Subject: Walking-training chair for our rehabilitation wards

We buy mobility equipment by tender for a public hospital group. Patients relearning to walk after a stroke now need two physiotherapists and a separate hoist. We want one power wheelchair that drives the patient to the gym, raises them to standing in a body harness, and then rolls along with them while they walk. We expect to order 200 a year.

Users weigh up to 100 kg and are 140 to 180 cm tall. All of that weight may hang in the harness, or lean on the armrests with 500 N at the front of each. The seat must pass a 1200 N load test. Standing up should take less than 40 s. If power fails while someone is up, a carer must be able to bring them down with an ordinary tool.

Our lifts and doors set the size: at most 1200 mm long and 700 mm wide, turning within a 1200 mm radius, and passing under a 2100 mm door frame with the user standing. Porters lift the chair into vans, so we ask for no more than 32 kg.

It should drive at 6 km/h, climb 8 degree ramps with the user seated, and cover 15 km on a charge. Batteries are charged at the ward desk. Staff will drive it into kerbs. It gets rained on between buildings and is wiped down daily. It must be fit for testing to EN 12184.

Tenders are scored on price as well as safety, so think of a middle-priced product. Bidders are usually mobility firms with a general machine shop and assembly hall, and regular suppliers of castings, forgings, welded work, sheet metal, plastics, rubber, upholstery, motors and electronics.

Please send us your proposal.

The designer's answer:

**What the brief asks of the structure**

Four load cases size the chair:
- 100 kg in the harness, 500 N on each of two hooks;
- 500 N on the front of each armrest;
- 1200 N on the seat;
- both drives pushing one front wheel against a kerb.

The user must also have free floor between the side frames, so nothing fixed may cross the chair in front.

**1. Two side frames, tied at the rear**

Each side is a beam rising forward at 37.5 degrees from the drive axle, crossed by a leg that falls to the front caster. One cross member behind the user ties the sides. This leaves 456 mm between the legs and 336 mm between the foot blocks.

A welded tube frame would need fewer screws. But 6061-T6 loses about half its yield beside a weld, and the lift needs pivots that line up across the chair. I bolt the frame and locate leg and knee on the beam with one round and one diamond pin each.

The beam is a 62 x 25 mm extrusion with two inner ribs that take the screws.

**2. Drive at the rear**

Front drives would put 112 mm motor drums beside the ankles. At the rear they lie below the backrest, and separately driven wheels let the chair turn about its axle. The farthest footplate corner is then about 910 mm out.

- Speed: 6 km/h on a 254 mm tyre is 125 rpm. At 19 N m that is 250 W per wheel.
- Ramp: 137 kg on 8 degrees, with 2% rolling drag, needs 214 N, or 13.6 N m per wheel against 19 rated.
- Energy: 25.2 V x 15.6 Ah = 393 Wh. Rolling 15 km on the level takes about 110 Wh before losses.

I buy gearmotors complete, with spring-applied brakes.

**3. Lifting forward as well as up**

A telescopic column on each side would need 425 mm of travel plus some 200 mm of overlap, and would lift straight up. The hooks start only 145 mm ahead of the axle, so the weight should move forward as it rises.

A 460 mm arm on each side does both: the carriage rises 425 mm and moves 113 mm forward. Two links inside each arm make a parallelogram that keeps the back at one angle.

A load on the armrest's front tries to tip the carriage. 500 N at 417 mm, less the actuator's help, over links 44 mm apart at full lift, gives about 4.5 kN in each link. The upper one is pushed. As a 17 x 12.7 mm bar, fluted to an H, it would buckle at about 7 kN over 460 mm, a factor of only 1.5. So both links are 22 mm wide, and the pushed one buckles at about 10 kN, a factor of 2.2.

**4. One actuator outside each frame**

A single central actuator would stand where the seat swings and need twice the force. Near the top the carriage rises 1.73 mm per mm of rod, so the user asks 981 x 1.73 / 2 = 850 N of each side. With the lifted structure I estimate 980 N, against 1100 N rated.

A Tr14 x 3 screw locks itself down to a friction of about 0.075. At 0.05 the load turns it back with 0.15 N m, and only the gear motor's drag holds it: I must measure that drag, and add a brake if it falls short. At 0.15 the screw needs 1.44 N m of the motor's 1.5, before losses in gears and thrust bearing, so the grease matters. A bronze safety nut idles under the acetal nut.

Without power, an 8 mm hexagon key turns each motor's gear from below, 3 mm a turn. The carer works both sides alternately to keep them in step.

**5. A seat that clears itself away**

A seat folded by hand would have the carer reaching behind a hanging patient. Here the seat hangs from the carriage on cranked rails, and a link ties each rail to its leg. As the carriage rises, the seat swings down behind the user.

The footplates fold up by hand. The front bar under them then swings back along the right leg, and a plunger locks it there.

**6. Overhead arms**

Each is 12 mm plate and folds down behind the backrest. The hook stands 238 mm ahead of the hinge, so 500 N makes 119 N m. A hardened 8 mm stop takes this at a lever of 61 mm, as 1.95 kN. The slotted mast sees about 50 MPa from it, and nearly 40 more from the straps' inward pull of 45 N.

A 4.4 kN disc spring presses each arm flat on its upright. On the hinge's 18 mm cheek radius this resists 79 N m of sideways moment. A user swaying 10 degrees makes about 73, which is close enough to need a test.

**7. Not tipping backward**

With the user hanging at seated height, I estimate that the weight passes the axle at about 7 degrees of tilt, which is still to be tested. Rollers behind the wheels catch the chair. Their tubes have three positions: in for transport, middle for driving, and 65 mm further out for the harness. Pulled out, the rollers touch at 9 degrees instead of 13.

**8. Casters that meet kerbs**

Both drives at 45 N m push with 709 N. At 135 mm below the stem's shoulder that is 96 N m, or 290 MPa in the 15 mm journal. I use heat-treated 42CrMo4, which yields at 750 MPa. With the stem's two bearings 41 mm apart, the lower one would see 709 x 180 / 41 = 3.1 kN, a little over its 2.85 kN static rating. They sit 60 mm apart: 709 x 199 / 60 = 2.4 kN. The fork is bent from 6.35 mm 5052 sheet.

**9. Power and cables**

The battery slides sideways off a rail on the drive box and locks with a key. It has its own charging jack, for the ward desk. The box holds the drive controller, lift board and fuses. Actuator leads and the control cable run inside the beams. The control cable goes on through the right arm to the armrest, so it bends close to the pivots. Normally closed limit switches stop the lift if a lead breaks.

**Making 200 a year**

- Frame plates, knees, caster arms, rails and overhead arms: milled 6061-T6 plate. No tooling, and left and right differ only in the program.
- Beams, cross member and tubes: sawn to length; those with holes are drilled in jigs.
- Drive box: laser-cut, bent 5052 sheet.
- Pins, stems and bosses: turned.
- Arm caps, lids and actuator housings: moulded ABS, with draft and even walls. The caps and lids run to 800 each a year.
- Footplates: milled ABS plate, since a flat plate can do without a mould at 200 per hand.
- Collars and link guides: sintered nylon.
- Bought: gearmotors, wheels, battery, controller, lift motors, screw sets, plungers, harness, belt, joystick pod.

**Assembly and service**

1. Build each side: beam, pins, knee, leg, box bracket, caster arm, foot block.
2. Join the sides with the cross member; add drives, wheels, casters, front bar and footplates.
3. Fit the drive box. Loops in its wires let the lid lie beside the tray.
4. Bond tapped inserts into the cross tubes; build and hang the seat, then fit armrest frames and lift arms.
5. Add the backrest with its overhead arms, then the closed actuators.
6. Fit pod, belt, battery and harness.

Actuators come off with one screw and washer at each eye, and unplug.

**Check against the brief**

- Width 700 mm: **missed** while turning, as a caster turned across stands out to 433 mm from the middle. Driving straight it is 695, from the left caster's axle bolt to the right actuator's cap, so the chair must be lined up before a narrow door, and not reversed in it, which swings the casters round. To keep a turned caster within 350 mm, the stems would have to come in by 83 mm, into the walking space: may the 700 mm count for straight driving only?
- Length 1200 mm: met, 1102 for driving and 1167 with rollers out.
- Turning radius 1200 mm: met, about 910.
- Door 2100 mm: met, 2029 with the lift up.
- Mass 32 kg: **missed**. I estimate 37.0 kg, after coring the cushions and fluting the links. I kept the metal in the parts that carry the user. For the van, the backrest with its overhead arms must lift off by hand, as the 2.3 kg battery does, on locking pivots apart from the actuators' upper pins, which its screws now hold too. I still have to work out pivots that carry the harness's 500 N a side and can't be opened while someone hangs in it. The rest has to be weighed; may porters load it in parts?
- 100 kg lift: to be tested. Actuator force has 12% in hand, but motor torque has almost none at high friction. If the greased screw comes near 0.15, it needs stronger motors.
- Standing in 40 s: 287 mm at 8.5 mm/s is 34 s; to be tested at full load.
- Armrest and seat loads: to be tested. The pushed link has a factor of 2.2 against buckling.
- Lowering by hand: to be tested; I estimate 0.8 N m at the key.
- Speed: met at the motors' rating. Ramp: torque suffices; stability to be tested.
- Range, EN 12184: to be tested.
- User heights: not shown. I have to work out strap lengths that suit 140 and 180 cm, both seated and standing clear of the seat.
- Kerbs: under the drives' steady push the stem holds, and its lower bearing sees 2.4 kN against 2.85 kN static rating. Striking a kerb at 6 km/h is another matter: 137 kg then carries 190 J, and the blow on stem, bearings and fork has to be worked out before it is tested.
- Rain and wiping: to be tested. The box sheds splashes and drains; it is not sealed.
- Price: not costed. The four housing moulds make only 200 pieces a year each, so I would check their cost first.

Safe lifting is **missed** as well: no switch senses whether the rollers are pulled out. A switch at each roller tube must block lifting until both are out. I still have to work out a place for it that kerbs can't reach, its lead past the gearmotor and its input on the lift board. One more weak spot: the slender overhead arms spring sideways when the user sways. I have to work out how far, and thicken their 12 mm plate if that unsettles the user.

The model that follows has neither the roller switches nor the lift-off backrest, and I won't release it without them.

design.py (build123d, millimetres) builds the pieces and their assembly, and ends with product, the parts list, where each made piece names the folder of its shop programs. Its other words: bodies: what moves as one, the first standing still; joins: how the copies of a body hold; joints: a tree, each at 0 in the pose drawn; stops: copies that meet at the end of a range; loops: pins that close a linkage; couples: gears, screws, belts and cables; rolls: how it runs on the floor; cables: drawn only; order: each copy with the way it comes from, and how far; show: about six seconds of the product at work; along: threaded on before the wire is fixed; slings: cloth or cord fast to two bodies; carries: the load of its use; yearly: how many are made in a year; spec: the ratings, loads, sizes and flows of such a product; drives: what moves each axis; tools: tool points with their payload; tolerances: datums, sizes and fits that matter, by piece. Part 1 of 5:

FILE: design.py
"""Gait-training wheelchair: seated, overhead arms up. x forward from the drive axle, y to the user's left, z up."""

import math
from functools import cache

from build123d import *


def reach(origin, angle, along, across=0):
    """The point that lies along and across a direction from origin."""
    c, s = math.cos(math.radians(angle)), math.sin(math.radians(angle))
    return origin[0] + along * c - across * s, origin[1] + along * s + across * c


def within(origin, angle, point):
    """A point as seen from a frame at origin that is turned by angle."""
    return reach((0, 0), -angle, point[0] - origin[0], point[1] - origin[1])


def heading(a, b):
    return math.degrees(math.atan2(b[1] - a[1], b[0] - a[0]))


def meet(a, angle_a, b, angle_b):
    """Where two lines cross."""
    return reach(a, angle_a, within(b, angle_b, a)[1] / math.sin(math.radians(angle_b - angle_a)))


def facing(way, *points):
    """Places of holes and screws: each has +Z pointing out of the work, along way."""
    return [Location(Plane(p, z_dir=way)) for p in points]


UP, DOWN, PLUS_X, MINUS_X, PLUS_Y, MINUS_Y = (0, 0, 1), (0, 0, -1), (1, 0, 0), (-1, 0, 0), (0, 1, 0), (0, -1, 0)

# ---------------------------------------------------------------- stock and fasteners
SEAT_LINK_T, PLATE_T, HEAVY_T, LINK_T = 6.35, 9, 12, 12.7  # 6061 plate
SHEET_T, SHEET_R = 1.21, 1.5  # 5052 sheet and its inner bend radius
STRIP_T, POD_STRIP_T, MAST_T = 6.35, 6.35, 12
LEAD_IN, EDGE_BREAK, BUSH_GAP = 0.5, 0.3, 1.1
DRAFT, MOULD_WALL, SHELL_WALL = 0.8, 2.5, 2  # ABS mouldings
SHUT_OFF = 3  # lean of a window's edges, where the mould's halves shut on each other
PITCH = {3: 0.5, 4: 0.7, 5: 0.8, 6: 1, 8: 1.25, 12: 1.75}
CLEAR = {3: 3.4, 4: 4.5, 5: 5.5, 6: 6.6, 8: 9}
KEY = {3: 2, 4: 2.5, 5: 3, 6: 4, 8: 5}  # sockets of button and countersunk heads
CAP_HEAD = {3: (5.5, 2.5), 5: (8.5, 4), 6: (10, 5), 8: (13, 6)}  # ISO 4762: head, socket
BUTTON_HEAD = {3: (5.7, 1.65), 4: (7.6, 2.2), 5: (9.5, 2.75), 6: (10.5, 3.3), 8: (14, 4.4)}  # ISO 7380: head, height
SUNK_HEAD = 2.24  # ISO 10642: head over thread
FORMING_D, FORMING_HEAD, FORMING_PILOT = 3, 5.5, 2.4  # thread-forming screws for plastics
PLUNGER_D, PLUNGER_PITCH, PLUNGER_PIN, PLUNGER_THREAD, PLUNGER_TRAVEL, PLUNGER_HEX = 12, 1.5, 8, 9, 9, 13
LATCH_HOLE = 8.2
STOP_D, STOP_HOLE = 5, 4.97  # dowels are pressed into holes reamed under size
WASHER_T, LARGE_WASHER_T, WIDE_WASHER_T = 1.6, 2, 1.5

# ---------------------------------------------------------------- widths, from the middle of the chair
Y_RAIL = 213  # inner face of seat rails and back uprights
Y_BEAM, BEAM_T = 240, 25
Y_OUT = Y_BEAM + BEAM_T  # outer face of beams, knees and armrest frames
Y_LEG, Y_CARRIAGE, Y_RAIL_OUT = Y_BEAM - HEAVY_T, Y_OUT - HEAVY_T, Y_RAIL + PLATE_T
Y_BRACKET, Y_ARM, Y_ACTUATOR, Y_TYRE, Y_ANTI_TIP = Y_BEAM - HEAVY_T, 266, 317, 303, 220

# ---------------------------------------------------------------- base: s runs up the beam from the axle, t across it
TYRE_R, TYRE_W, RIM_R = 127, 62, 88
AXLE = (0, TYRE_R)
BEAM_ANGLE, BEAM_H, BEAM_WALL, BEAM_END = 37.5, 62, 1.6, 676
BEAM_PORT, BEAM_RIB, PORT_THREAD = 13, 9.6, 20  # two ribs with screw ports inside the section
BAND_W, BAND_T = 27, 2.6  # the outer wall is thicker from its lower edge to past the actuator's pin
MOUNT_S, MOUNT_L = 62, 120
BEAM_START = MOUNT_S + PLATE_T
CROSSING_S, BRACKET_S, LOWER_PIN_S = 612, 136, 542
LEG_SCREWS = [(CROSSING_S + s, t) for s in (-14, 14) for t in (-BEAM_PORT, BEAM_PORT)]
LEG_DOWELS = [(CROSSING_S - 23, BEAM_PORT), (CROSSING_S + 30, -BEAM_PORT)]  # they take the crossing's 130 N m with 2.2 kN each
LEG_DOWEL_D, LEG_DOWEL_L, KNEE_DOWEL_D, KNEE_DOWEL_L, KNEE_DOWEL_Z, DOWEL_PRESS = 6, 16, 4, 14, 4.8, 0.03
DIAMOND_LAND, DIAMOND_WAIST = 0.25, 0.6  # over its diameter: the second pin of each pair is relieved toward the first
DOWEL_PLAY, DOWEL_POSITION = 0.03, 0.07  # play in leg and knee; the zone that the beam's jig holds
LEG_DOWEL_HOLE, KNEE_DOWEL_HOLE = LEG_DOWEL_D + DOWEL_PLAY, KNEE_DOWEL_D + DOWEL_PLAY
BRACKET_SCREWS = [(BRACKET_S + s, t) for s in (-20, 20) for t in (-BEAM_PORT, BEAM_PORT)]
BEAM_CABLE_S, BEAM_CABLE_D = (205, 505), 15  # cable holes in the inner wall
BEAM_DRAINS = [(160, 15), (193, 15)]
CROSSING = reach(AXLE, BEAM_ANGLE, CROSSING_S)
BEAM_TOP = reach(AXLE, BEAM_ANGLE, BEAM_END)

LEG_ANGLE, LEG_TIP, LEG_TIP_R = -BEAM_ANGLE, (-298, 6), 16
LEG_FRONT, LEG_HEEL, LEG_SOLE = 810, 770, 178
LEG_TRUSS = [(48, -14, 26), (156, -11, 26), (260, -9, 23)]  # start, lower and upper edge of each pair of triangles
TRUSS_BAY, TRUSS_LAP = 62, 38
LEG_WINDOWS = [(-72, 8, 46, 24), (-134, 7, 54, 18)]  # beyond them, where the seat link sweeps over it, the leg is closed
LEG_POCKET, LEG_POCKET_DEEP = [(-282, -4), (-170, -8), (-170, 22), (-282, 17)], 9.5  # there it is hollowed from its inner face

BRACKET_W, MEMBER_T, MEMBER_W, MEMBER_H, MEMBER_WALL = 62, 106, 60, 30, 1.5
BRACKET_SLOTS, BRACKET_SLOT = (45, 75), (36, 18)
BRACKET_POCKET, BRACKET_POCKET_T, BRACKET_POCKET_DEEP = (24, 40), -6, 9  # against the beam, between the screws
MEMBER_PORT = 13
MEMBER_PORTS = [(s, t) for s in (-MEMBER_PORT, MEMBER_PORT) for t in (-8, 8)]
BOX_T = MEMBER_T + MEMBER_H / 2  # underside of the drive box
BOX_W, BOX_L, BOX_H, BOX_SEAM, BOX_LAP, BOX_FLANGE = 160, 421, 75, 37, 6, 16
TRAY_W = BOX_W - 2 * SHEET_T
TRAY_SCREWS = [(s, y) for s in (-MEMBER_PORT, MEMBER_PORT) for y in (-190, 190)]
END_SCREW_X, END_SCREW_Z, GASKET_T = 68, 9, 0.5
GLAND_X, GLAND_D, GLAND_H, GLAND_NUT_T = -58, 16, 23, 5
MOTOR_SOCKETS, GLANDS = [(GLAND_X, y) for y in (-185, 185)], [(GLAND_X, y) for y in (-150, 150, -115)]
CONTROLLER_AT, CONTROLLER_HOLES = (0, -85), [(x, y) for x in (-40, 40) for y in (-65, 65)]
BOARD_AT, BOARD_W, BOARD_L, BOARD_T, BOARD_R = (10, 100), 80, 100, 1.6, 3
BOARD_HOLES = [(x * (BOARD_W / 2 - 5), y * (BOARD_L / 2 - 5)) for x in (-1, 1) for y in (-1, 1)]
BOARD_SOCKETS = {"supply": (-14, -43), "right": (33, -24), "left": (33, 24), "keys": (-12, 44)}
STANDOFF_H = 8
SWITCH_AT, SWITCH_CUT = (-55, 90), (28.5, 22)
FUSE_AT = (-50, 22)
BATTERY_X, BATTERY_W, BATTERY_H, BATTERY_FROM, BATTERY_TO, BATTERY_SEAM = 16, 88, 84, -186, 176, 17
CRADLE_SCREWS, CRADLE_H, CRADLE_LEAD, LOCK_Y = [(BATTERY_X, y) for y in (-140, 100)], 10, (BATTERY_X, -196), 135

# ---------------------------------------------------------------- drive units
MOTOR_AT, LAY_AT, DRUM_R = (0, 48), (22.5, 30), 56
FIRST_STAGE, SECOND_STAGE = 8, 4
MOUNT_SCREWS = [(t, z) for t in (-45, 45) for z in (-19, 16)]
HUB_Z, HUB_L, HUB_BORE, HUB_SHOULDER = -8, 22, 17, 24
HUB_KEY, HUB_KEY_L, HUB_KEY_TOP, HUB_THREAD = 6, 20, 11, 17.5  # the key bears with 36 MPa at rated torque, 85 at peak

# ---------------------------------------------------------------- anti-tip rollers: x along the tube, from under the axle
ANTI_TIP_AT, ANTI_TIP_SLOPE, ANTI_TIP_FROM, ANTI_TIP_TO, ANTI_TIP_BOLTS, ANTI_TIP_KNOB = (0, 80), 2, -50, 68, (20, 50), -20
ANTI_TIP_W, ANTI_TIP_TOP, ANTI_TIP_UNDER, ANTI_TIP_HEADS, ANTI_TIP_ACCESS = 35, 18.5, 15, 13.2, 16
LUG_FROM, LUG_TO, LUG_T, LUG_BOSS_D, LUG_BOSS_H, LUG_RIB, GUSSET_H, GUSSET_T = -6, 66, 6, 11, 16, 8, 44, 6
ROLLER_X, ROLLER_D, ROLLER_SLEEVE = -190, 62, 22
TONGUE_AXLE, TONGUE_L, TONGUE_FLATS, TONGUE_COLLAR_D, TONGUE_COLLAR_T = 37, 48, (-10, -3), 28, 3
TONGUE_SPIGOT, TONGUE_PIN_D = 24, 4
SLIDER_D, SLIDER_WALL, SLIDER_PLAY, SLIDER_FROM, SLIDER_TO = 25, 2, 0.4, ROLLER_X + TONGUE_AXLE, 64
# The knob's pin locks each tube pushed in for transport, as drawn for seated driving, or pulled out for the harness.
# With 100 kg at the hooks the rollers land at 13 deg as drawn, with the weight 30 mm ahead of them at worst, and at 9 deg pulled out, with 195 mm.
# Half the whole weight then bends a tube with 180 MPa.
SLIDER_IN, SLIDER_OUT = ANTI_TIP_FROM - SLIDER_FROM, 65
KNOB_THREAD_D, KNOB_PITCH, KNOB_THREAD, KNOB_PIN, KNOB_TRAVEL, KNOB_HOLE = 10, 1, 4.5, 6, 7, 6.2

# ---------------------------------------------------------------- casters and foot rest
STEM, CASTER_ARM_Z, CASTER_ARM_H, CASTER_BOSS_H, CASTER_BOSS_R, CASTER_ARM_R = (703, 303), 230, 44, 76, 19, 81
CASTER_SCREWS = [(778, 263), (798, 263), (788, 243)]
STEM_GAP, STEM_BEARING_D, STEM_BEARING_L, STEM_BORE = 51, 31.99, 9, 25  # M7 seats of two 6002 bearings
STEM_D, STEM_PLAY, STEM_SHOULDER_D, STEM_END_THREAD = 15, 0.02, 19, 12  # both drives, pushing one caster against a kerb, bend the stem with 290 MPa
STEM_COLLAR_D, STEM_COLLAR_T, STEM_NECK, STUD_D, STUD_L, STUD_THREAD, STUD_WASHER_T = 28, 4, 6, 12, 26, 20, 2.5
CASTER_R, CASTER_W, TRAIL, FORK_W, FORK_L = 95, 46, 35, 56, 40  # the tyre swivels 8 mm clear of leg, foot block and front bar
FORK_R = 10  # inside the fork's bends
CASTER_HEADINGS = (48, -72)
FORK_TOP = CASTER_ARM_Z - STEM_NECK
FOOT, FOOT_TILT = (789, 192), 10
BAR_SIDE, BAR_PIN, BAR_OVERHANG, BLOCK_L, BLOCK_WEB, SHELF_T, BLOCK_DOWEL = 19, 48, 16, 36, 18, 11, 12
# For walking, the front bar swings back along the right leg, inside the frame, where a second plunger locks it.
STOW_LOCK, STOW_EAR, STOW_EAR_FROM = 30, 43, 30
BAR_STOPS = [(-37, BAR_PIN - BAR_SIDE / 2 - STOP_D / 2), (-BAR_SIDE / 2 - STOP_D / 2, BAR_PIN + 6)]  # stowed and shut
BAR_PIVOT_D, BAR_PIVOT_L, SHELF_RAMP, RAMP_FROM = 12, 20, 4, 29  # the bar turns on a clamped sleeve, and a disc spring holds it level
BAR_PLUG_L = 9  # the end plug stays clear of the sleeve
FLAP_T, FLAP_SKIN, FLAP_FROM, FLAP_TO, FLAP_L = 20, 3.5, -55, 95, 213
FLAP_PIN_HOLE, FLAP_SPRING_GAP = 7.97, 0.7  # a disc spring in the gap brakes the footplate with 0.75 N m, against its weight's 0.26
FLAP_AXIS = (FLAP_T / 2 + 0.5, (BAR_SIDE + FLAP_T) / 2)  # the footplates rest on the front bar
TREADS, TREAD_FROM, TREAD_TO, TREAD_W, TREAD_DEEP = [16 + 18 * k for k in range(-3, 4)], 35, 181, 3.2, 0.8

# ---------------------------------------------------------------- lift linkage
ARM_FRONT, ARM_L, ARM_ANGLE = (517, 735), 460, 13.7
ARM_H, ARM_T, ARM_WALL, CAP_L, CAP_FLOOR = 82, 25, 1.2, 46, 3
ARM_REAR = reach(ARM_FRONT, ARM_ANGLE, -ARM_L)
PIN_PITCH, PIN_ROW, PIN_D, PIN_SHOULDER, PIN_SWING = 24, 70, 10, 16, 37
LINK_W, LINK_NECK, LINK_BELLY, LINK_EYE = 22, 13, 200, 22
FLUTE_W, FLUTE_L, FLUTE_WEB = 7, 416, 3  # a flute in each edge makes both an H in section
COLLAR_D, COLLAR_T, LINK_JOURNAL, LINK_SEAT, LINK_PRESS, LINK_PIN_HOLE = 18, 4.1, LINK_T + 1.8, 8, 0.06, 8.2
CAP_SCREW_X, CAP_SCREW_Y, LID_SCREW_X, LID_SLOT_X = CAP_L + 8, 22, -28, 20
CAP_RIM, CAP_TONGUE = ARM_T - MOULD_WALL, CAP_L + 14
CAP_ROOT_R = 1.2  # between the cap's floor and its wall
KNEE_LEAN, KNEE_W, KNEE_WALL, KNEE_BASE, KNEE_HEAD = 102.5, 48, 6, 9, 34
KNEE_FRONT_WALL, KNEE_REAR_WALL = 9.5, 8.5  # at the bend
KNEE_RIBS = (-149, -94, -42)
KNEE_POCKETS = [[(-36, -19), (14, -19), (-16, 1), (-36, 1)], [(-14, 19), (16, -1), (31, -1), (22, 19)]]  # under the arm's cap
KNEE_POCKET_DEEP = 22
KNEE_ACCESS, KNEE_SPOT_D, KNEE_SPOTS = 11, 12.7, [(41, -BEAM_PORT), (55, BEAM_PORT)]  # screws and driver pass the front wall, from spot faces
REST, REST_ANGLE, REST_H = (60, 815), 8.5, 42  # upper edge of the armrest frame
REST_WEBS, REST_PAD_SCREWS, REST_BRACKET_SCREWS = (102, 209, 326), (215, 332), (400, 455)
BELT_U, BELT_W, WEBBING_T, REST_CHORD = 40, 50, 1.5, 8
BELT_ANCHOR, BELT_FRONT, BELT_END, BUCKLE_W, BUCKLE_T = (8, -128), 275, 32, 58, 16  # shut, round the user's hips
WRAPS, WRAP_W, WRAP_T = (146, 178, 255, 291, 370), 30, 1
REST_NOSE = (432, 60)  # corner and radius of the curve under the pad's front
BACK_PIVOT, BACK_LEAN, LATCH_DROP = (38, 741), 11.5, 70
LATCH = reach(BACK_PIVOT, BACK_LEAN, 0, -LATCH_DROP)
SEAT_PIVOT, TIE_TUBE = (49, 630), (84, 628)
BOSS_D, BACK_JOURNAL = 22, 15
TUBE_D, TUBE_WALL = 20, 1.5
INSERT_FLANGE, INSERT_SPIGOT, INSERT_THREAD, INSERT_HOLLOW = 1.5, 26, 12, 14  # a tapped insert is bonded into each end with epoxy

# ---------------------------------------------------------------- seat, backrest and overhead arms
RAIL_Z, RAIL_BEND, RAIL_END, RAIL_W, RAIL_EYE = 507, 118, 525, 30, 18
SEAT_TUBES = (147, 234, 388, 510)
SEAT_PIN = (SEAT_TUBES[2], RAIL_Z)
LINK_PIN = reach(CROSSING, LEG_ANGLE, *LEG_TIP)
SEAT_LINK_L, SEAT_LINK_W = math.dist(LINK_PIN, SEAT_PIN), 34
CUSHION, CUSHION_T, CUSHION_R, CUSHION_EDGE, CUSHION_BOARD, COVER_T, BACKING_T = 420, 56, 21, 10, 4, 0.6, 0.3
BACK_T, BACK_STRAP_W, BACK_STRAP_TAB = 40, 30, 70  # the back cushion has no board: it lies on two tubes and hangs in six straps
BOARD_SIZE, PIPING_D = (406, 360), 3  # the foam wraps the board's edges
# The firm foam is cored out from its hidden side to a grid of ribs under a closed layer; in the back a rib lies on each tube.
SEAT_CELLS, BACK_CELLS = (57, 57, 7, 6), (51, 57, 7, 7)  # pitches and counts
SEAT_LAYER, BACK_LAYER, CELL_RIB, CELL_R = 14, 11, 8, 10
CUSHION_SCREWS = [(x, y) for x in (-77, 77) for y in (-150, 150)]
UPRIGHT_W, UPRIGHT_BEND, EAR_ANGLE, EAR_L, EAR_R, LOCK_ARM = 34, 317, 137.5, 79, 19, 56
BACK_TUBES, UPRIGHT_SLOTS, SLOT_W = (75, 229), [(267, 44), (190, 50), (119, 50)], 16
EAR = reach((0, UPRIGHT_BEND), EAR_ANGLE, EAR_L)
EAR_LOCK = reach(EAR, EAR_ANGLE, -LOCK_ARM)
TAIL_L, TAIL_TOP, TAIL_SOLE, TAIL_TAPER, SOLE_TAPER = 66.5, 10, 5.5, 7, 10
EAR_STOP_D, EAR_STOP_L, EAR_THROAT = 8, 16, 50  # the hardened stop bears 1.9 kN
EAR_STOP = reach(reach(EAR, EAR_ANGLE, -TAIL_L, TAIL_SOLE), EAR_ANGLE + SOLE_TAPER, 3.5, EAR_STOP_D / 2)
BACK_STOP = (-BOSS_D / 2 - STOP_D / 2, -LATCH_DROP)
HINGE = reach(BACK_PIVOT, BACK_LEAN, *EAR)
MAST_ANGLE, MAST_L, MAST_W, JIB_ANGLE, JIB_L, JIB_W = 81.4, 464, 36, 11, 172, 40
MAST_SLOTS, MAST_SLOT_PITCH, MAST_SLOT, HOOK_PITCH, HOOK_HOLE, HOOK_MOUTH = 7, 57.5, (42, 13), 51, 18, 21
# A disc spring presses each arm to its upright with 4.4 kN. That keeps it flat up to 79 N m, where a user who sways 10 deg makes 73,
# and brakes it with 9 N m, against its weight's 2.6.
FRICTION_T, HINGE_SPRING_GAP = 1, 2.3
FOLDED, BUFFER_D = 202, 31  # a folded arm lies on a rubber clip on the seat's pivot tube
Y_MAST = Y_RAIL - FRICTION_T - MAST_T / 2
HINGE_D, HINGE_CHEEK_D, HINGE_COLLAR, HINGE_SEAT_D, HINGE_SEAT = 18, 36, 3, 18.03, 3  # the sleeve is let into the upright
TOP_TUBE_D, TOP_TUBE_WALL, HINGE_SPIGOT, HINGE_HOLLOW, BOND_LINE = 25, 2, 30, 17, 0.1  # that sway bends the tube with 80 MPa
HINGE_SLEEVE = FRICTION_T + MAST_T + HINGE_SPRING_GAP + HINGE_COLLAR
HOOK = reach(reach(HINGE, MAST_ANGLE, MAST_L), JIB_ANGLE, JIB_L)
HOOK_DROP, RING_R, RING_WIRE, Y_RING = 71.6, 23, 5, Y_MAST - 6
POD_U, KEYPAD_U, POD_SCREWS, STICK_AT = 519, 497, (25, 65), (40, 0, 62)
SOCKET_HOLE, SOCKET_FLATS, PLUG_LEAD_Z, PLUG_NECK, KEYPAD_POST = 11.1, 10, 6.5, 16, 18  # actuators and keypad are plugged in
KEYPAD_SOCKET = Location((0, -KEYPAD_POST / 2, 16.5), (90, 0, 0))
POD_ROWS = [(0, 29, 4, 58, 12), (14, 37, 4, 70, 14), (45, 41, 4, 76, 15), (80, 41, 7, 80, 15), (112, 39, 36, 82, 14), (142, 32, 56, 83, 11), (158, 22, 64, 82, 8),
            (163, 12, 69, 78, 4)]

# ---------------------------------------------------------------- actuators: x along the tube from the lower pin, y toward the motor
LOWER_PIN = reach(AXLE, BEAM_ANGLE, LOWER_PIN_S, -BEAM_PORT)
ACTUATOR_L, ACTUATOR_ANGLE = math.dist(LOWER_PIN, BACK_PIVOT), heading(LOWER_PIN, BACK_PIVOT)
LIFT_DOWN, LIFT_UP = 9, 278
OUTER_SIDE, OUTER_WALL, INNER_SIDE, INNER_WALL = 36, 1.1, 31, 1.3
TUBE_PLAY = 0.3  # of what goes into a raw tube's bore
HEAD_L, HEAD_SIDE, ROD_SHOWING, GUIDE_L, GUIDE_LIP, HEAD_END_HOLE = 34, 40, 28, 12, 4, (7, 3)
GEAR_TEETH, GEAR_MODULE, GEAR_FACE, GEAR_L = 40, 1, 5, 14
GEAR_CENTRES = GEAR_TEETH * GEAR_MODULE
CASE_HALF, CASE_FACE, GEAR_PLATE_T, SPIGOT_L = 23, 34, 9, 16
GEAR_ROOM, PILOT_H, PILOT_PLAY = GEAR_CENTRES + 3, 2, 0.04  # the gear plate's pilot goes into the gears' pocket
PLATE_FACE = CASE_FACE + GEAR_PLATE_T
GEAR_X = CASE_FACE - GEAR_L
CASE_SCREWS = [(y, z) for y in (-18.5, GEAR_CENTRES + 18.5) for z in (-18.5, 18.5)]
MOTOR_SCREWS = [reach((GEAR_CENTRES, 0), a, 16) for a in (45, 135, 225, 315)]
SHELL_SCREWS = [(14, -11), (14, 11)]
LEAD_NOTCH_W, LEAD_NOTCH_H = 4, 3
# Screw, nuts, gears and thrust bearing are greased for life with a synthetic PTFE grease for plastics, NLGI 2
LEAD_D, LEAD_PITCH, NUT_L, NUT_FLANGE = 14, 3, 36, 8
SAFETY_NUT, SAFETY_NUT_L, SAFETY_GAP = 19, 8, 1  # it runs idle under the lead nut, and takes the load if that wears through
NUT_X = PLATE_FACE + SPIGOT_L + LIFT_DOWN
INNER_FROM, INNER_TO = NUT_X + NUT_FLANGE, ACTUATOR_L - HEAD_L / 2
OUTER_TO = INNER_TO - ROD_SHOWING - GUIDE_LIP
SHELL_AT, SHELL_R, SHELL_END, SHELL_IN, SHELL_SEAM, SHELL_OUT = (36, 17.5), 59.5, 191.5, -26, 18.3, 28
COVER_SCREWS = [(180, -31), (181, 26), (91, 68), (4, 28.5), (39, -31)]
# Without power the lift is lowered by an 8 mm hexagon key or bit in each motor's gear, from under the housing: 0.8 N m, 3 mm a turn, both sides in step.
CRANK_SOCKET, CRANK_STUB_D, CRANK_STUB_L, CRANK_PLUG_GRIP = 8.1, 14, 8, 2.8
EYE_HALF, EYE_PLAY, EYE_RECESS, END_WASHER_T = 14, 0.2, 17, 1.2  # each eye runs between its pin's collar and a screwed washer
PIVOT_D, PIVOT_SPIGOT, PIVOT_COLLAR = 12, 14, Y_ACTUATOR - Y_OUT - EYE_HALF - EYE_PLAY


# ================================================================ shared features
def outline(*corners):
    """A face from corners (x, y) or (x, y, radius)."""
    points, rounds = [Vector(c[0], c[1]) for c in corners], []
    for k, p in enumerate(points):
        back, on = (points[k - 1] - p).normalized(), (points[(k + 1) % len(points)] - p).normalized()
        r, half = (corners[k][2] if len(corners[k]) > 2 else 0), math.radians(back.get_angle(on)) / 2
        rounds.append((p + back * r / math.tan(half), p + (back + on).normalized() * (r / math.sin(half) - r), p + on * r / math.tan(half), r))
    edges = []
    for (start, middle, end, r), following in zip(rounds, rounds[1:] + rounds[:1]):
        if r:
            edges.append(Edge.make_three_point_arc(start, middle, end))
        if (following[0] - end).length > 1e-6:
            edges.append(Edge.make_line(end, following[0]))
    face = Face(Wire(edges))
    return face if face.normal_at().Z > 0 else -face


def profile(*corners):
    """The half section (radius, z) of a round piece, for revolving about Z."""
    return Plane.XZ * outline(*corners)


def drill(places, d, depth, sink=0):
    """Holes of diameter d, countersunk to sink."""
    mouth = [(sink / 2, 0), (d / 2, (d - sink) / 2)] if sink else [(d / 2, 0)]
    with Locations(*places):
        add(Solid.revolve(profile((0, 0), *mouth, (d / 2, -depth), (0, -depth)), 360, Axis.Z), mode=Mode.SUBTRACT)


def countersink(places, m, depth):
    drill(places, CLEAR[m], depth, SUNK_HEAD * m)


def ream(places, d, depth):
    drill(places, d, depth, d + 2 * LEAD_IN)


def tap_blind(places, m, depth):
    drill(places, m, depth)
    drill(places, m - PITCH[m], depth + 3 * PITCH[m])


def on_face(z, points, way=UP):
    return facing(way, *[(x, y, z) for x, y in points])


def hex_socket(z, across, depth):
    extrude(Pos(0, 0, z) * Face(Wire.make_polygon([reach((0, 0), a, across / math.sqrt(3)) for a in range(0, 360, 60)])), -depth, mode=Mode.SUBTRACT)


def tapered(plan, root, tip, edge=0, lean=DRAFT):
    """A prism between two heights that narrows from root to tip, as a mould asks; edge rounds the tip."""
    with BuildPart() as prism:
        extrude(Plane.XY.offset(root) * plan, tip - root, dir=UP)
        draft([f for f in prism.faces() if abs(f.normal_at().Z) < 0.01], Plane((0, 0, root), z_dir=UP if tip > root else DOWN), lean)
        if edge:
            fillet(prism.edges().group_by(Axis.Z)[-1 if tip > root else 0], edge)
    return prism.part


def bosses(points, root, tip, r_root, r_tip, mode=Mode.ADD):
    with Locations(*points):
        add(Solid.revolve(profile((0, root), (r_root, root), (r_tip, tip), (0, tip)), 360, Axis.Z), mode=mode)


def cored(points, mouth, end, d):
    """Moulded holes that narrow from their mouth."""
    bosses(points, mouth, end, d / 2, d / 2 - abs(end - mouth) / 100, Mode.SUBTRACT)


def channel(width, height, t, r):
    """The section of a U bent from sheet, open toward +y, its outside on y = 0."""
    w = width / 2
    return outline((-w, height), (-w, 0, r + t), (w, 0, r + t), (w, height), (w - t, height), (w - t, t, r), (t - w, t, r), (t - w, height))


def box_section(w, h, wall, r):
    def rounded(inset):
        return outline(*[(x * (w / 2 - inset), y * (h / 2 - inset), max(r - inset, 0)) for x, y in ((-1, -1), (1, -1), (1, 1), (-1, 1))])

    return rounded(0) - rounded(wall)


def pin_row(centre):
    """The arm's pivot and the pins of the two levelling links."""
    return [reach(centre, PIN_ROW, k * PIN_PITCH) for k in (0, 1, -1)]


# ================================================================ base frame
def beam_section():
    h, rib, tip = BEAM_H / 2 - BEAM_WALL, BEAM_RIB / 2, BEAM_T / 2 + BEAM_RIB / 2
    ribs = [c for t in (-BEAM_PORT, BEAM_PORT) for c in ((t - rib, BEAM_WALL, 1), (t - rib, tip, rib), (t + rib, tip, rib), (t + rib, BEAM_WALL, 1))]
    top, edge = BEAM_T - BEAM_WALL, BAND_W - BEAM_H / 2
    band = [(edge + 2, top, 1), (edge, BEAM_T - BAND_T, 1), (-h, BEAM_T - BAND_T, 1)]
    with BuildSketch() as section:
        with Locations((0, BEAM_T / 2)):
            RectangleRounded(BEAM_H, BEAM_T, 2.5)
        add(outline((-h, BEAM_WALL, 1), *ribs, (h, BEAM_WALL, 1), (h, top, 1), *band), mode=Mode.SUBTRACT)
        with Locations((-BEAM_PORT, BEAM_T / 2), (BEAM_PORT, BEAM_T / 2)):
            Circle((6 - PITCH[6]) / 2, mode=Mode.SUBTRACT)
    return section.sketch


def beam_ports(s, way):
    return facing(way, *[(s, t, BEAM_T / 2) for t in (-BEAM_PORT, BEAM_PORT)])


BEAM_CABLE_HOLES = on_face(0, [(s, 0) for s in BEAM_CABLE_S], DOWN)
BEAM_LEG_DOWELS = on_face(0, LEG_DOWELS, DOWN)
BEAM_KNEE_DOWELS = facing(PLUS_X, *[(BEAM_END, t, KNEE_DOWEL_Z) for t in (-BEAM_PORT, BEAM_PORT)])


@cache
def make_beam_right():
    with BuildPart() as beam:
        extrude(Plane.YZ.offset(BEAM_START) * beam_section(), BEAM_END - BEAM_START, dir=PLUS_X)
        drill(beam_ports(BEAM_START, MINUS_X) + beam_ports(BEAM_END, PLUS_X), 6, PORT_THREAD)
        tap_blind(on_face(0, LEG_SCREWS + BRACKET_SCREWS, DOWN), 6, 15)
        drill(BEAM_LEG_DOWELS, LEG_DOWEL_D - DOWEL_PRESS, BEAM_T / 2)  # into the ports, which vent them
        drill(BEAM_KNEE_DOWELS, KNEE_DOWEL_D - DOWEL_PRESS, KNEE_DOWEL_L / 2 + 2)
        drill(on_face(BEAM_T, [(LOWER_PIN_S, -BEAM_PORT)]), PIVOT_SPIGOT, BEAM_T)  # reamed; the lead-in is on the pin
        drill(BEAM_CABLE_HOLES, BEAM_CABLE_D, BEAM_WALL + 2)
        drill(on_face(BEAM_T, BEAM_DRAINS), 4, BEAM_WALL + 1)
    return beam.part


def make_beam_left():
    return mirror(make_beam_right(), Plane.XY)


def in_leg(point):
    return within(CROSSING, LEG_ANGLE, point)


LEG_HOLES = on_face(0, [in_leg(reach(AXLE, BEAM_ANGLE, *p)) for p in LEG_SCREWS], DOWN)
LEG_CASTER_HOLES = on_face(0, [in_leg(p) for p in CASTER_SCREWS], DOWN)
LEG_FOOT_HOLE = on_face(HEAVY_T, [in_leg(FOOT)])


@cache
def make_leg_right():
    tip, q = LEG_TIP[0] - LEG_TIP_R, LEG_TIP[1]
    with BuildPart() as leg:
        with BuildSketch():
            add(outline((tip, q - LEG_TIP_R, LEG_TIP_R - 1), (-40, -19, 30), (-10, -28, 30), (*in_leg((LEG_HEEL, 250)), 20), (*in_leg((LEG_HEEL, LEG_SOLE)), 13),
                        (*in_leg((LEG_FRONT, LEG_SOLE)), 13), (*in_leg((LEG_FRONT, 290)), 16), (10, 37, 400), (tip, q + LEG_TIP_R, LEG_TIP_R - 1)))
            for start, low, high in LEG_TRUSS:
                second = start + TRUSS_LAP
                add(outline((start - 4, low, 4), (start + TRUSS_BAY + 4, high, 4), (start, high, 4)), mode=Mode.SUBTRACT)
                add(outline((second - 4, low, 4), (second + TRUSS_BAY - 2, low, 4), (second + TRUSS_BAY, high, 4)), mode=Mode.SUBTRACT)
            for p, q, length, width in LEG_WINDOWS:
                with Locations((p, q)):
                    RectangleRounded(length, width, 6, mode=Mode.SUBTRACT)
        extrude(amount=HEAVY_T)
        extrude(outline(*[(*corner, 6) for corner in LEG_POCKET]), LEG_POCKET_DEEP, mode=Mode.SUBTRACT)
        countersink(LEG_HOLES + LEG_CASTER_HOLES + LEG_FOOT_HOLE, 6, HEAVY_T)
        drill(on_face(HEAVY_T, [LEG_TIP]), 8, HEAVY_T)
        ream(on_face(HEAVY_T, [in_leg(reach(AXLE, BEAM_ANGLE, *p)) for p in LEG_DOWELS]), LEG_DOWEL_HOLE, LEG_DOWEL_L / 2 + 2)
        ream(on_face(0, [in_leg(reach(FOOT, FOOT_TILT, BLOCK_DOWEL))], DOWN), STOP_D, 8)  # clocks the foot block
    return leg.part


def make_leg_left():
    return mirror(make_leg_right(), Plane.XY)


KNEE_SCREWS = facing(PLUS_X, *[(KNEE_BASE, t, 0) for t in (-BEAM_PORT, BEAM_PORT)])


def pivot_holes(z, points, link_hole):
    """A thread for the arm's pivot, and reamed seats into which the two link pins are pressed."""
    drill(on_face(z, points[:1]), 8, BEAM_T)
    drill(on_face(z, points[1:]), link_hole, BEAM_T)
    ream(on_face(z, points[1:]), PIVOT_D, LINK_SEAT)


@cache
def make_knee_right():
    pivot, lean = within(BEAM_TOP, BEAM_ANGLE, ARM_FRONT), KNEE_LEAN - BEAM_ANGLE

    def bend(inset, edge):
        """Where the beam's upper (1) or lower (-1) edge meets the column's."""
        return meet((0, edge * (BEAM_H / 2 - min(inset, KNEE_WALL))), 0, reach(pivot, lean, 0, edge * (KNEE_W / 2 - inset)), lean)

    def column(along, edge, inset=KNEE_WALL):
        return reach(pivot, lean, along, edge * (KNEE_W / 2 - inset))

    half, rib = BEAM_H / 2 - KNEE_WALL, KNEE_WALL / 2
    with BuildPart() as knee:
        with BuildSketch():
            add(outline((0, -BEAM_H / 2, 1), (*bend(0, -1), 38), (*column(KNEE_HEAD, -1, 0), 14), (*column(KNEE_HEAD, 1, 0), 22), (*bend(0, 1), 10),
                        (0, BEAM_H / 2, 1)))
            add(outline((KNEE_BASE, -half, 5), (*bend(KNEE_FRONT_WALL, -1), 22), (*column(KNEE_RIBS[0] - rib, -1, KNEE_FRONT_WALL), 5),
                        (*column(KNEE_RIBS[0] - rib, 1, KNEE_REAR_WALL), 5), (*bend(KNEE_REAR_WALL, 1), 5), (KNEE_BASE, half, 5)), mode=Mode.SUBTRACT)
            for low, high in zip(KNEE_RIBS, KNEE_RIBS[1:]):
                add(outline(*[(*column(along, edge), 5) for along, edge in ((low + rib, -1), (high - rib, -1), (high - rib, 1), (low + rib, 1))]),
                    mode=Mode.SUBTRACT)
        extrude(amount=BEAM_T / 2, both=True)
        with BuildSketch(Plane.XY.offset(BEAM_T / 2)):
            for corners in KNEE_POCKETS:
                add(outline(*[(*reach(pivot, lean, *corner), 5) for corner in corners]))
        extrude(amount=-KNEE_POCKET_DEEP, mode=Mode.SUBTRACT)
        pivot_holes(BEAM_T / 2, [within(BEAM_TOP, BEAM_ANGLE, p) for p in pin_row(ARM_FRONT)], 8)
        drill(KNEE_SCREWS, CLEAR[6], KNEE_BASE)
        ream(facing(MINUS_X, *[(0, t, KNEE_DOWEL_Z - BEAM_T / 2) for t in (-BEAM_PORT, BEAM_PORT)]), KNEE_DOWEL_HOLE, KNEE_BASE)
        drill(facing(MINUS_X, (0, 0, 0)), 9, KNEE_BASE)  # way for the control cable
        drill(facing(MINUS_X, *[(*at, 0) for at in KNEE_SPOTS]), KNEE_SPOT_D, KNEE_SPOT_D)
        drill(facing(PLUS_X, *[(*at, 0) for at in KNEE_SPOTS]), KNEE_ACCESS, 2 * KNEE_FRONT_WALL)
    return knee.part


def make_knee_left():
    return mirror(make_knee_right(), Plane.XY)


BRACKET_LOWER = on_face(0, [(s - BRACKET_S, t) for s, t in BRACKET_SCREWS], DOWN)
BRACKET_UPPER = on_face(HEAVY_T, [(s, MEMBER_T + t) for s, t in MEMBER_PORTS])


@cache
def make_box_bracket():
    with BuildPart() as bracket:
        with BuildSketch():
            with Locations((0, (BOX_T - BEAM_H / 2) / 2)):
                RectangleRounded(BRACKET_W, BOX_T + BEAM_H / 2, 2)
            with Locations(*[(0, t) for t in BRACKET_SLOTS]):
                SlotOverall(*BRACKET_SLOT, mode=Mode.SUBTRACT)
        extrude(amount=HEAVY_T)
        with BuildSketch(Plane.XY.offset(HEAVY_T)), Locations((0, BRACKET_POCKET_T)):
            RectangleRounded(*BRACKET_POCKET, 5)
        extrude(amount=-BRACKET_POCKET_DEEP, mode=Mode.SUBTRACT)
        countersink(BRACKET_LOWER, 6, HEAVY_T)
        countersink(BRACKET_UPPER, 5, HEAVY_T)
    return bracket.part


def member_section():
    w, h = MEMBER_W / 2 - MEMBER_WALL, MEMBER_H / 2 - MEMBER_WALL
    ribs = [c for s in (-MEMBER_PORT, MEMBER_PORT) for c in ((s - 4, -h, 1), (s - 4, -4, 4), (s + 4, -4, 4), (s + 4, -h, 1))]
    lower = [(-w, -h, 1), *ribs, (w, -h, 1)]
    with BuildSketch() as section:
        RectangleRounded(MEMBER_W, MEMBER_H, 2)
        add(outline(*lower, *[(-x, -y, r) for x, y, r in lower]), mode=Mode.SUBTRACT)
        with Locations(*MEMBER_PORTS):
            Circle((5 - PITCH[5]) / 2, mode=Mode.SUBTRACT)
    return section.sketch


def make_cross_member():
    with BuildPart() as member:
        extrude(member_section(), Y_BRACKET, both=True)
        drill(on_face(Y_BRACKET, MEMBER_PORTS) + on_face(-Y_BRACKET, MEMBER_PORTS, DOWN), 5, 16)
        tap_blind(facing(PLUS_Y, *[(s, MEMBER_H / 2, y) for s, y in TRAY_SCREWS]), 5, 11)
    return member.part


MOUNT_TO_BEAM = beam_ports(MOUNT_S, MINUS_X)
MOUNT_TO_MOTOR = facing(PLUS_X, *[(BEAM_START, t, z) for t, z in MOUNT_SCREWS])


def make_drive_mount():
    with BuildPart() as mount:
        with BuildSketch(Plane.YZ.offset(MOUNT_S)):
            RectangleRounded(MOUNT_L, 54, 3)
            with Locations((0, -14)):
                SlotOverall(64, 16, mode=Mode.SUBTRACT)
        extrude(amount=PLATE_T)
        countersink(MOUNT_TO_BEAM + MOUNT_TO_MOTOR, 6, PLATE_T)
        for way in (-1, 1):
            drill(facing((0, way, 0), *[(MOUNT_S + PLATE_T / 2, way * MOUNT_L / 2, z) for z in (6, 20)]), 5, 7)
    return mount.part


# ================================================================ drive box and battery
def end_holes(*heights):
    """In the flanges at both ends of tray and lid."""
    return [at for way in (-1, 1) for at in facing((0, way, 0), *[(x * END_SCREW_X, way * BOX_L / 2, z) for x in (-1, 1) for z in heights])]


STANDOFFS = [(at[0] + x, at[1] + y) for at, holes in ((CONTROLLER_AT, CONTROLLER_HOLES), (BOARD_AT, BOARD_HOLES)) for x, y in holes] + [FUSE_AT]
CLINCH_HOLE, STANDOFF_D = 5.4, 4.2
BEND_ZONE, BEND_RELIEF = SHEET_T + SHEET_R, 1.3
TRAY_END_HOLES, LID_END_HOLES = end_holes(END_SCREW_Z), end_holes(BOX_H - END_SCREW_Z)


def box_half(width, height):
    """A channel that stands on z = 0, with a flange bent up at each end."""
    with BuildPart() as half:
        extrude(Plane.XZ * channel(width, height, SHEET_T, SHEET_R), BOX_L / 2, both=True)
        with GridLocations(1, BOX_L, 1, 2):
            Box(width - 2 * BEND_ZONE, 2 * BEND_ZONE + 1, 4 * SHEET_T, mode=Mode.SUBTRACT)
        extrude(Plane.YZ * channel(BOX_L, BOX_FLANGE, SHEET_T, SHEET_R), width / 2 - BEND_ZONE - BEND_RELIEF, both=True)
    return half.part


def make_box_tray():
    """The box only sheds splashes: the lid laps over the tray, and the reliefs of the tray's bends drain it."""
    with BuildPart() as tray:
        add(box_half(TRAY_W, BOX_SEAM + BOX_LAP))
        drill(on_face(SHEET_T, TRAY_SCREWS), CLEAR[5], SHEET_T)
        drill(on_face(SHEET_T, MOTOR_SOCKETS + GLANDS), GLAND_D + 0.2, SHEET_T)
        drill(on_face(SHEET_T, STANDOFFS), STANDOFF_D, SHEET_T)
        drill(TRAY_END_HOLES, CLINCH_HOLE, SHEET_T)
    return tray.part


def box_end_plan():
    with BuildSketch() as plan:
        RectangleRounded(BOX_W, BOX_H, BEND_ZONE)
        with GridLocations(2 * END_SCREW_X, BOX_H - 2 * END_SCREW_Z, 2, 2):
            Circle(CLEAR[4] / 2, mode=Mode.SUBTRACT)
    return plan.sketch


def make_box_end_plate():
    with BuildPart() as plate:
        extrude(box_end_plan(), SHEET_T)
    return plate.part


def make_box_gasket():
    with BuildPart() as gasket:
        with BuildSketch():
            add(box_end_plan())
            RectangleRounded(BOX_W - 14, BOX_H - 2 * BOX_FLANGE, 3, mode=Mode.SUBTRACT)
        extrude(amount=GASKET_T)
    return gasket.part


def make_box_lid():
    with BuildPart() as lid:
        with Locations(Location((0, 0, BOX_H), (180, 0, 0))):
            add(box_half(BOX_W, BOX_H - BOX_SEAM))
        seam = lid.edges().filter_by(Axis.Y).group_by(Axis.Z)[0].sort_by(Axis.X)
        chamfer([seam[0], seam[-1]], EDGE_BREAK)
        drill(LID_END_HOLES, CLINCH_HOLE, SHEET_T)
        drill(on_face(BOX_H, CRADLE_SCREWS), CLINCH_HOLE, SHEET_T)
        drill(on_face(BOX_H, [CRADLE_LEAD]), 16, SHEET_T)
        with Locations((*SWITCH_AT, BOX_H)):
            Box(*SWITCH_CUT, 4 * SHEET_T, mode=Mode.SUBTRACT)
    return lid.part


def make_lift_board():
    with BuildPart() as board:
        with BuildSketch():
            RectangleRounded(BOARD_W, BOARD_L, BOARD_R)
            with Locations(*BOARD_HOLES):
                Circle(1.6, mode=Mode.SUBTRACT)
        extrude(amount=BOARD_T)
    return board.part


LOW = (Align.CENTER, Align.CENTER, Align.MIN)


def make_controller_plate():
    with BuildPart() as plate:
        Box(90, 140, 3, align=LOW)
        drill(on_face(3, CONTROLLER_HOLES), CLEAR[3], 3)
        with Locations((0, 0, 3)), GridLocations(44, 16, 2, 6):
            Box(15, 10, 4.5, align=LOW)  # the twelve power transistors
    return plate.part


def make_controller_board():
    with BuildPart() as board:
        with Locations((0, 0, 7.5)):
            Box(68, 136, BOARD_T, align=LOW)
        with Locations((0, 0, 7.5 + BOARD_T)):
            with GridLocations(18, 26, 2, 2):
                Cylinder(6.5, 21, align=LOW)
            with Locations((-22, -52), (-22, 52), (22, -52), (22, 52)):
                Box(16, 22, 14, align=LOW)  # sockets: both motors, pod, supply
    return board.part


def make_fuse_holder():
    with BuildPart() as holder:
        Box(16, 44, 3, align=LOW)
        with Locations((0, 14, 3), (0, -14, 3)):
            Box(14, 16, 22, align=LOW)  # 40 A for the drive controller, 10 A for the lift
        drill(on_face(3, [(0, 0)]), CLEAR[3], 3)
    return holder.part

def make_main_switch():
    with BuildPart() as switch:
        Box(31, 25, 2.2, align=LOW)
        with Locations((0, 0, -17)):
            Box(SWITCH_CUT[0] - 0.1, SWITCH_CUT[1] - 0.1, 17, align=LOW)
        with BuildSketch(Plane.XZ):
            for way in (-1, 1):
                add(outline((way * 14, -SHEET_T), (way * 14.85, -SHEET_T), (way * 14, -7)))  # catches
        extrude(amount=5, both=True)
        with Locations((0, 0, -26)), GridLocations(10, 11, 2, 2):
            Box(0.8, 6.3, 9, align=LOW)
    return switch.part


def make_main_switch_rocker():
    with BuildPart() as rocker:
        extrude(Plane.XZ * outline((-12, 2.2), (12, 2.2), (12, 3), (0, 4, 20), (-12, 7.5, 1)), 9, both=True)
    return rocker.part


def cradle_section(play=0):
    neck, head = 18 + play, 24 + play
    return outline((-neck, 0), (neck, 0), (neck, 5 - play), (head, 5 - play), (head, CRADLE_H), (-head, CRADLE_H), (-head, 5 - play), (-neck, 5 - play))


def make_battery_cradle():
    with BuildPart() as cradle:
        extrude(Plane.XZ.offset(BOX_L / 2) * cradle_section(), BOX_L / 2 + 160, dir=PLUS_Y)
        with BuildSketch(Plane.XZ.offset(BOX_L / 2)):
            with Locations((-17, 10), (17, 10)):
                RectangleRounded(20, 20, 2)
            with Locations((0, 8)):
                Rectangle(30, 16)
        extrude(amount=BOX_L / 2 + BATTERY_FROM, dir=PLUS_Y)  # the contact block
        with BuildSketch(Plane.XZ.offset(BOX_L / 2)), Locations((-17, 9), (17, 9)), GridLocations(4, 1, 3, 1):
            Rectangle(2, 12)
        extrude(amount=3, dir=PLUS_Y, mode=Mode.SUBTRACT)  # its ribbed end
        countersink(on_face(CRADLE_H, [(0, y) for _, y in CRADLE_SCREWS]), 4, CRADLE_H)
        drill(on_face(CRADLE_H, [(0, LOCK_Y)]), 6.2, 7)
        drill(on_face(0, [(0, CRADLE_LEAD[1])], DOWN), 14, 8)
    return cradle.part


def battery_body(wall=0):
    w, top, near, far = BATTERY_W / 2 - wall, BATTERY_H - wall, BATTERY_FROM + wall, BATTERY_TO - wall
    low = CRADLE_H + wall if wall else 2
    with BuildPart() as body:
        extrude(Plane.YZ * outline((near, low), (far, low), (far, top - 36, 12), (far - 110, top, 150), (near + 14, top, 16 - wall), (near, top - 40, 30)), w,
                both=True)
        if not wall:
            fillet([e for e in body.edges() if abs(abs(e.center().X) - w) < 0.01 and e.center().Z > low + 1], 8)
    return body.part


@cache
def battery_case():
    with BuildPart() as case:
        add(battery_body())
        add(battery_body(5), mode=Mode.SUBTRACT)
        extrude(Plane.XZ * cradle_section(0.2), BOX_L, both=True, mode=Mode.SUBTRACT)
        with BuildSketch(Plane.YZ.offset(BATTERY_W / 2 - 1), Plane.YZ.offset(-BATTERY_W / 2)):
            add(outline((BATTERY_FROM + 30, 18, 5), (110, 18, 5), (50, BATTERY_H - 16, 8), (BATTERY_FROM + 36, BATTERY_H - 16, 8)))
        extrude(amount=1, mode=Mode.SUBTRACT)
        with Locations((0, LOCK_Y, CRADLE_H + 5)):
            Cylinder(8, 41, align=LOW)  # the lock's barrel
        drill(on_face(BATTERY_H, [(0, LOCK_Y)]), 6.1, BATTERY_H)
        with Locations(Location((0, BATTERY_TO, 28), (90, 0, 0))):
            Cylinder(7, 6)  # cap of the charging jack
    return case.part


def battery_half(keep):
    with BuildPart() as half:
        add(battery_case())
        split(bisect_by=Plane.XY.offset(BATTERY_SEAM), keep=keep)
    return half.part


def make_battery_base():
    return battery_half(Keep.BOTTOM)


def make_battery_cover():
    return battery_half(Keep.TOP)


def make_battery_cells():
    with BuildPart() as cells:
        with BuildSketch(Plane.YZ):
            with Locations((-38, CRADLE_H + 5 + 27)), GridLocations(18.5, 17.9, 14, 3):
                Circle(9.1)
            with Locations((-38, CRADLE_H + 5 + 27)):
                Rectangle(245, 4)
        extrude(amount=32.5, both=True)
    return cells.part


def make_battery_protection_board():
    with BuildPart() as board:
        Box(64, 6, 44, align=LOW)
    return board.part


def make_battery_lock():
    with BuildPart() as lock:
        with Locations((0, 0, 4)):
            Cylinder(3, 54, align=LOW)
    return lock.part


# ================================================================ drive unit: a bought gearmotor, its inside
def on_lug(x, above=0):
    """A point over the anti-tip arm, in the gearmotor's frame."""
    return within(AXLE, BEAM_ANGLE, reach(ANTI_TIP_AT, ANTI_TIP_SLOPE, x, ANTI_TIP_TOP + above))


LUG_HOLES = facing((*reach((0, 0), ANTI_TIP_SLOPE - 90 - BEAM_ANGLE, 1), 0), *[(*on_lug(x), Y_ANTI_TIP - Y_BEAM) for x in ANTI_TIP_BOLTS])
FOOT_HOLES = facing(PLUS_X, *[(MOUNT_S, t, z) for t, z in MOUNT_SCREWS])


@cache
def make_gearmotor_case_right():
    with BuildPart() as case:
        with BuildSketch(Plane.XY.offset(-34)):
            with Locations(MOTOR_AT):
                Circle(DRUM_R)
                with PolarLocations(DRUM_R, 6, 30):
                    Circle(4.5)
        extrude(amount=34)
        with BuildSketch():
            with Locations(MOTOR_AT):
                Circle(DRUM_R + 2)
            Circle(44)
            add(outline((-42, -13), (42, -13), (55.5, 31), (-55.5, 31)))
        extrude(amount=27)
        with Locations((0, 0, 27)):
            Cylinder(22, 26, align=LOW)
        with Locations((*MOTOR_AT, -40)):
            Cone(40, 46, 6, align=LOW)
        with Locations((*MOTOR_AT, -37)), PolarLocations(DRUM_R, 6, 30):
            Cylinder(3.5, 3, align=LOW)  # heads of the end shield's screws
        extrude(Plane.XY * outline((32, -54, 3), (MOUNT_S, -54), (MOUNT_S, 54), (32, 54, 3)), 26, both=True)
        extrude(outline(on_lug(LUG_FROM), on_lug(LUG_TO), on_lug(LUG_TO, LUG_T), on_lug(LUG_FROM, LUG_T)), Y_ANTI_TIP - ANTI_TIP_W / 2 - Y_BEAM)
        extrude(outline(on_lug(LUG_FROM, LUG_T), on_lug(LUG_TO, LUG_T), on_lug(ANTI_TIP_BOLTS[0], GUSSET_H)), -GUSSET_T)
        for x, high, wide in ((LUG_FROM, 24, 34), (LUG_TO - LUG_RIB, 14, 26)):  # ribs tie the lug's ends to the drum and the foot
            extrude(outline(on_lug(x), on_lug(x + LUG_RIB), on_lug(x + LUG_RIB, high), on_lug(x, high)), -wide)
        with Locations(*[at * Pos(0, 0, -LUG_BOSS_H) for at in LUG_HOLES]):
            Cylinder(LUG_BOSS_D / 2, LUG_BOSS_H, align=LOW)
        for at, d, top, depth in ((MOTOR_AT, 94, -8, 24), (MOTOR_AT, 12, 10, 50), (MOTOR_AT, 19, -2, 6), (MOTOR_AT, 26, -32, 8), (LAY_AT, 55, 10, 9),
                                  (LAY_AT, 18, 22, 12),
                                  (LAY_AT, 8.1, 25, 29), ((0, 0), 64, 22, 12), ((0, 0), 35, 53, 31)):
            drill(on_face(top, [at]), d, depth)
        drill(FOOT_HOLES, 6, 14)
        drill(LUG_HOLES, 6, 14)
    return case.part


def make_gearmotor_case_left():
    return mirror(make_gearmotor_case_right(), Plane.XY)


@cache
def make_gearmotor_stator():
    with BuildPart() as stator:
        with BuildSketch(Plane.XY.offset(-29)):
            Circle(47)
            Circle(35.6, mode=Mode.SUBTRACT)
            with PolarLocations(39, 18):
                Rectangle(9, 3, mode=Mode.SUBTRACT)
        extrude(amount=18)
    return stator.part


def make_gearmotor_rotor():
    with BuildPart() as rotor:
        revolve(profile((0, -62), (5, -62), (5, -31.9), (6.5, -31.9), (6.5, -22), (29, -22), (29, -28), (35, -28), (35, -12), (29, -12), (29, -18), (6.2, -18),
                        (6.2, -7.1), (5, -7.1), (5, 1), (3.1, 1), (3.1, 9), (0, 9)), Axis.Z)
    return rotor.part


def make_gearmotor_layshaft():
    with BuildPart() as shaft:
        revolve(profile((0, -3.9), (4, -3.9), (4, 2), (25.5, 2), (25.5, 9), (7.4, 9), (7.4, 21), (4, 21), (4, 24.9), (0, 24.9)), Axis.Z)
    return shaft.part


SHAFT_HUB = Y_TYRE - Y_BEAM + HUB_Z


def make_gearmotor_output():
    end, r, collar = SHAFT_HUB + HUB_L, HUB_BORE / 2, SHAFT_HUB - 9.8
    with BuildPart() as shaft:
        revolve(profile((0, 11), (29.9, 11), (29.9, 21), (11, 21), (11, 23.9), (r, 23.9), (r, collar), (HUB_SHOULDER / 2, collar), (HUB_SHOULDER / 2, SHAFT_HUB),
                        (r, SHAFT_HUB), (r, end - 1), (6, end - 1), (6, end + HUB_THREAD - 0.5), (5.5, end + HUB_THREAD), (0, end + HUB_THREAD)), Axis.Z)
        with Locations((HUB_KEY_TOP - HUB_KEY / 2, 0, SHAFT_HUB + 0.5)):
            Box(HUB_KEY, HUB_KEY, HUB_KEY_L, align=LOW)  # key DIN 6885 B, 6 x 6 x 20
    return shaft.part


def make_output_seal():
    with BuildPart() as seal:
        revolve(profile((17.5, 0), (17.5, 7), (13, 7), (11.5, 2.5), (12.7, 1), (14.3, 5.6), (16.1, 5.6), (16.1, 0)), Axis.Z)
    return seal.part


def make_brake_cap():
    with BuildPart() as cap:
        revolve(profile((0, -69), (13, -69), (13, -70), (36, -70, 5), (36, -40), (33.5, -40), (33.5, -67), (0, -67)), Axis.Z)
        with Locations((0, 0, -69)), PolarLocations(6, 3):
            Cylinder(3, 1.6)
    return cap.part


def make_brake_lever():
    with BuildPart() as lever:
        with BuildSketch(Plane.XY.offset(-58)):
            add(outline((30, -7), (70, -4, 3), (70, 4, 3), (30, 7)))
            Circle(36, mode=Mode.SUBTRACT)
        extrude(amount=8)
    return lever.part


def tyre(inner, outer, width, grooves, slant, slit, ribs=(0.3,)):
    w = width / 2
    with BuildPart() as tread:
        revolve(profile((inner, 5 - w), (inner + 3, 5 - w), (inner + 3, 1 - w), (inner + 14, -w, 30), (outer - 2, 1 - w, 0.7 * w), (outer, 0, 80),
                        (outer - 2, w - 1, 0.7 * w), (inner + 14, w, 30), (inner + 3, w - 1), (inner + 3, w - 5), (inner, w - 5)), Axis.Z)
        for share in (*ribs, *[-s for s in ribs]):
            floor = -2 - 13 * share ** 2
            revolve(profile(*[(outer + r, share * w + z) for r, z in ((floor, -0.8), (1, -0.8), (1, 0.8), (floor, 0.8))]), Axis.Z, mode=Mode.SUBTRACT)
        for way in (-1, 1):
            with PolarLocations(outer - 1.5, grooves, start_angle=(1 + way) * 90 / grooves), Locations(Location((-0.09 * w, 0, way * 0.56 * w),
                    (way * slant, -way * 22, 0))):
                Box(9, slit, 0.92 * w, mode=Mode.SUBTRACT)
    return tread.part


@cache
def make_drive_tyre():
    return tyre(RIM_R, TYRE_R, TYRE_W, 42, 24, 2.2)


@cache
def make_drive_rim():
    w, face = TYRE_W / 2 - 5, TYRE_W / 2
    with BuildPart() as rim:
        revolve(profile((RIM_R - 4, 1 - face), (RIM_R + 3, 1 - face), (RIM_R + 3, -w), (RIM_R, -w), (RIM_R, w), (RIM_R + 3, w), (RIM_R + 3, face), (RIM_R - 8, face),
                        (RIM_R - 8, face - 9), (RIM_R - 4, face - 14)), Axis.Z)
        revolve(profile((HUB_BORE / 2, HUB_Z), (17, HUB_Z), (17, 6), (35, 16), (35, face), (25, face), (25, HUB_Z + HUB_L + 3), (20, HUB_Z + HUB_L),
                        (HUB_BORE / 2, HUB_Z + HUB_L)), Axis.Z)
        with BuildSketch(Plane.XY.offset(face - 11)):
            with PolarLocations(0, 3):
                add(outline((26, -22), (RIM_R - 6, -19), (RIM_R - 6, 19), (26, 22)))
        extrude(amount=11)
        with BuildSketch(Plane.XY.offset(face)):
            with PolarLocations(0, 3):
                add(outline((35, -15.5, 3), (RIM_R - 7, -13, 3), (RIM_R - 7, 13, 3), (35, 15.5, 3)))
        extrude(amount=-7, mode=Mode.SUBTRACT)
        with Locations((HUB_KEY_TOP + 0.3 - HUB_KEY / 2, 0, HUB_Z)):
            Box(HUB_KEY, HUB_KEY + 0.04, HUB_L, align=LOW, mode=Mode.SUBTRACT)
    return rim.part


def make_hub_cap():
    face = TYRE_W / 2
    with BuildPart() as cap:
        revolve(profile((23, face - 8), (25, face - 8), (25, face), (27.5, face), (27, face + 2.5, 1.5), (0, face + 4), (0, face + 1.5), (23, face)), Axis.Z)
    return cap.part


ANTI_TIP_HOLES = facing(MINUS_Y, *[(x, ANTI_TIP_HEADS, 0) for x in ANTI_TIP_BOLTS])
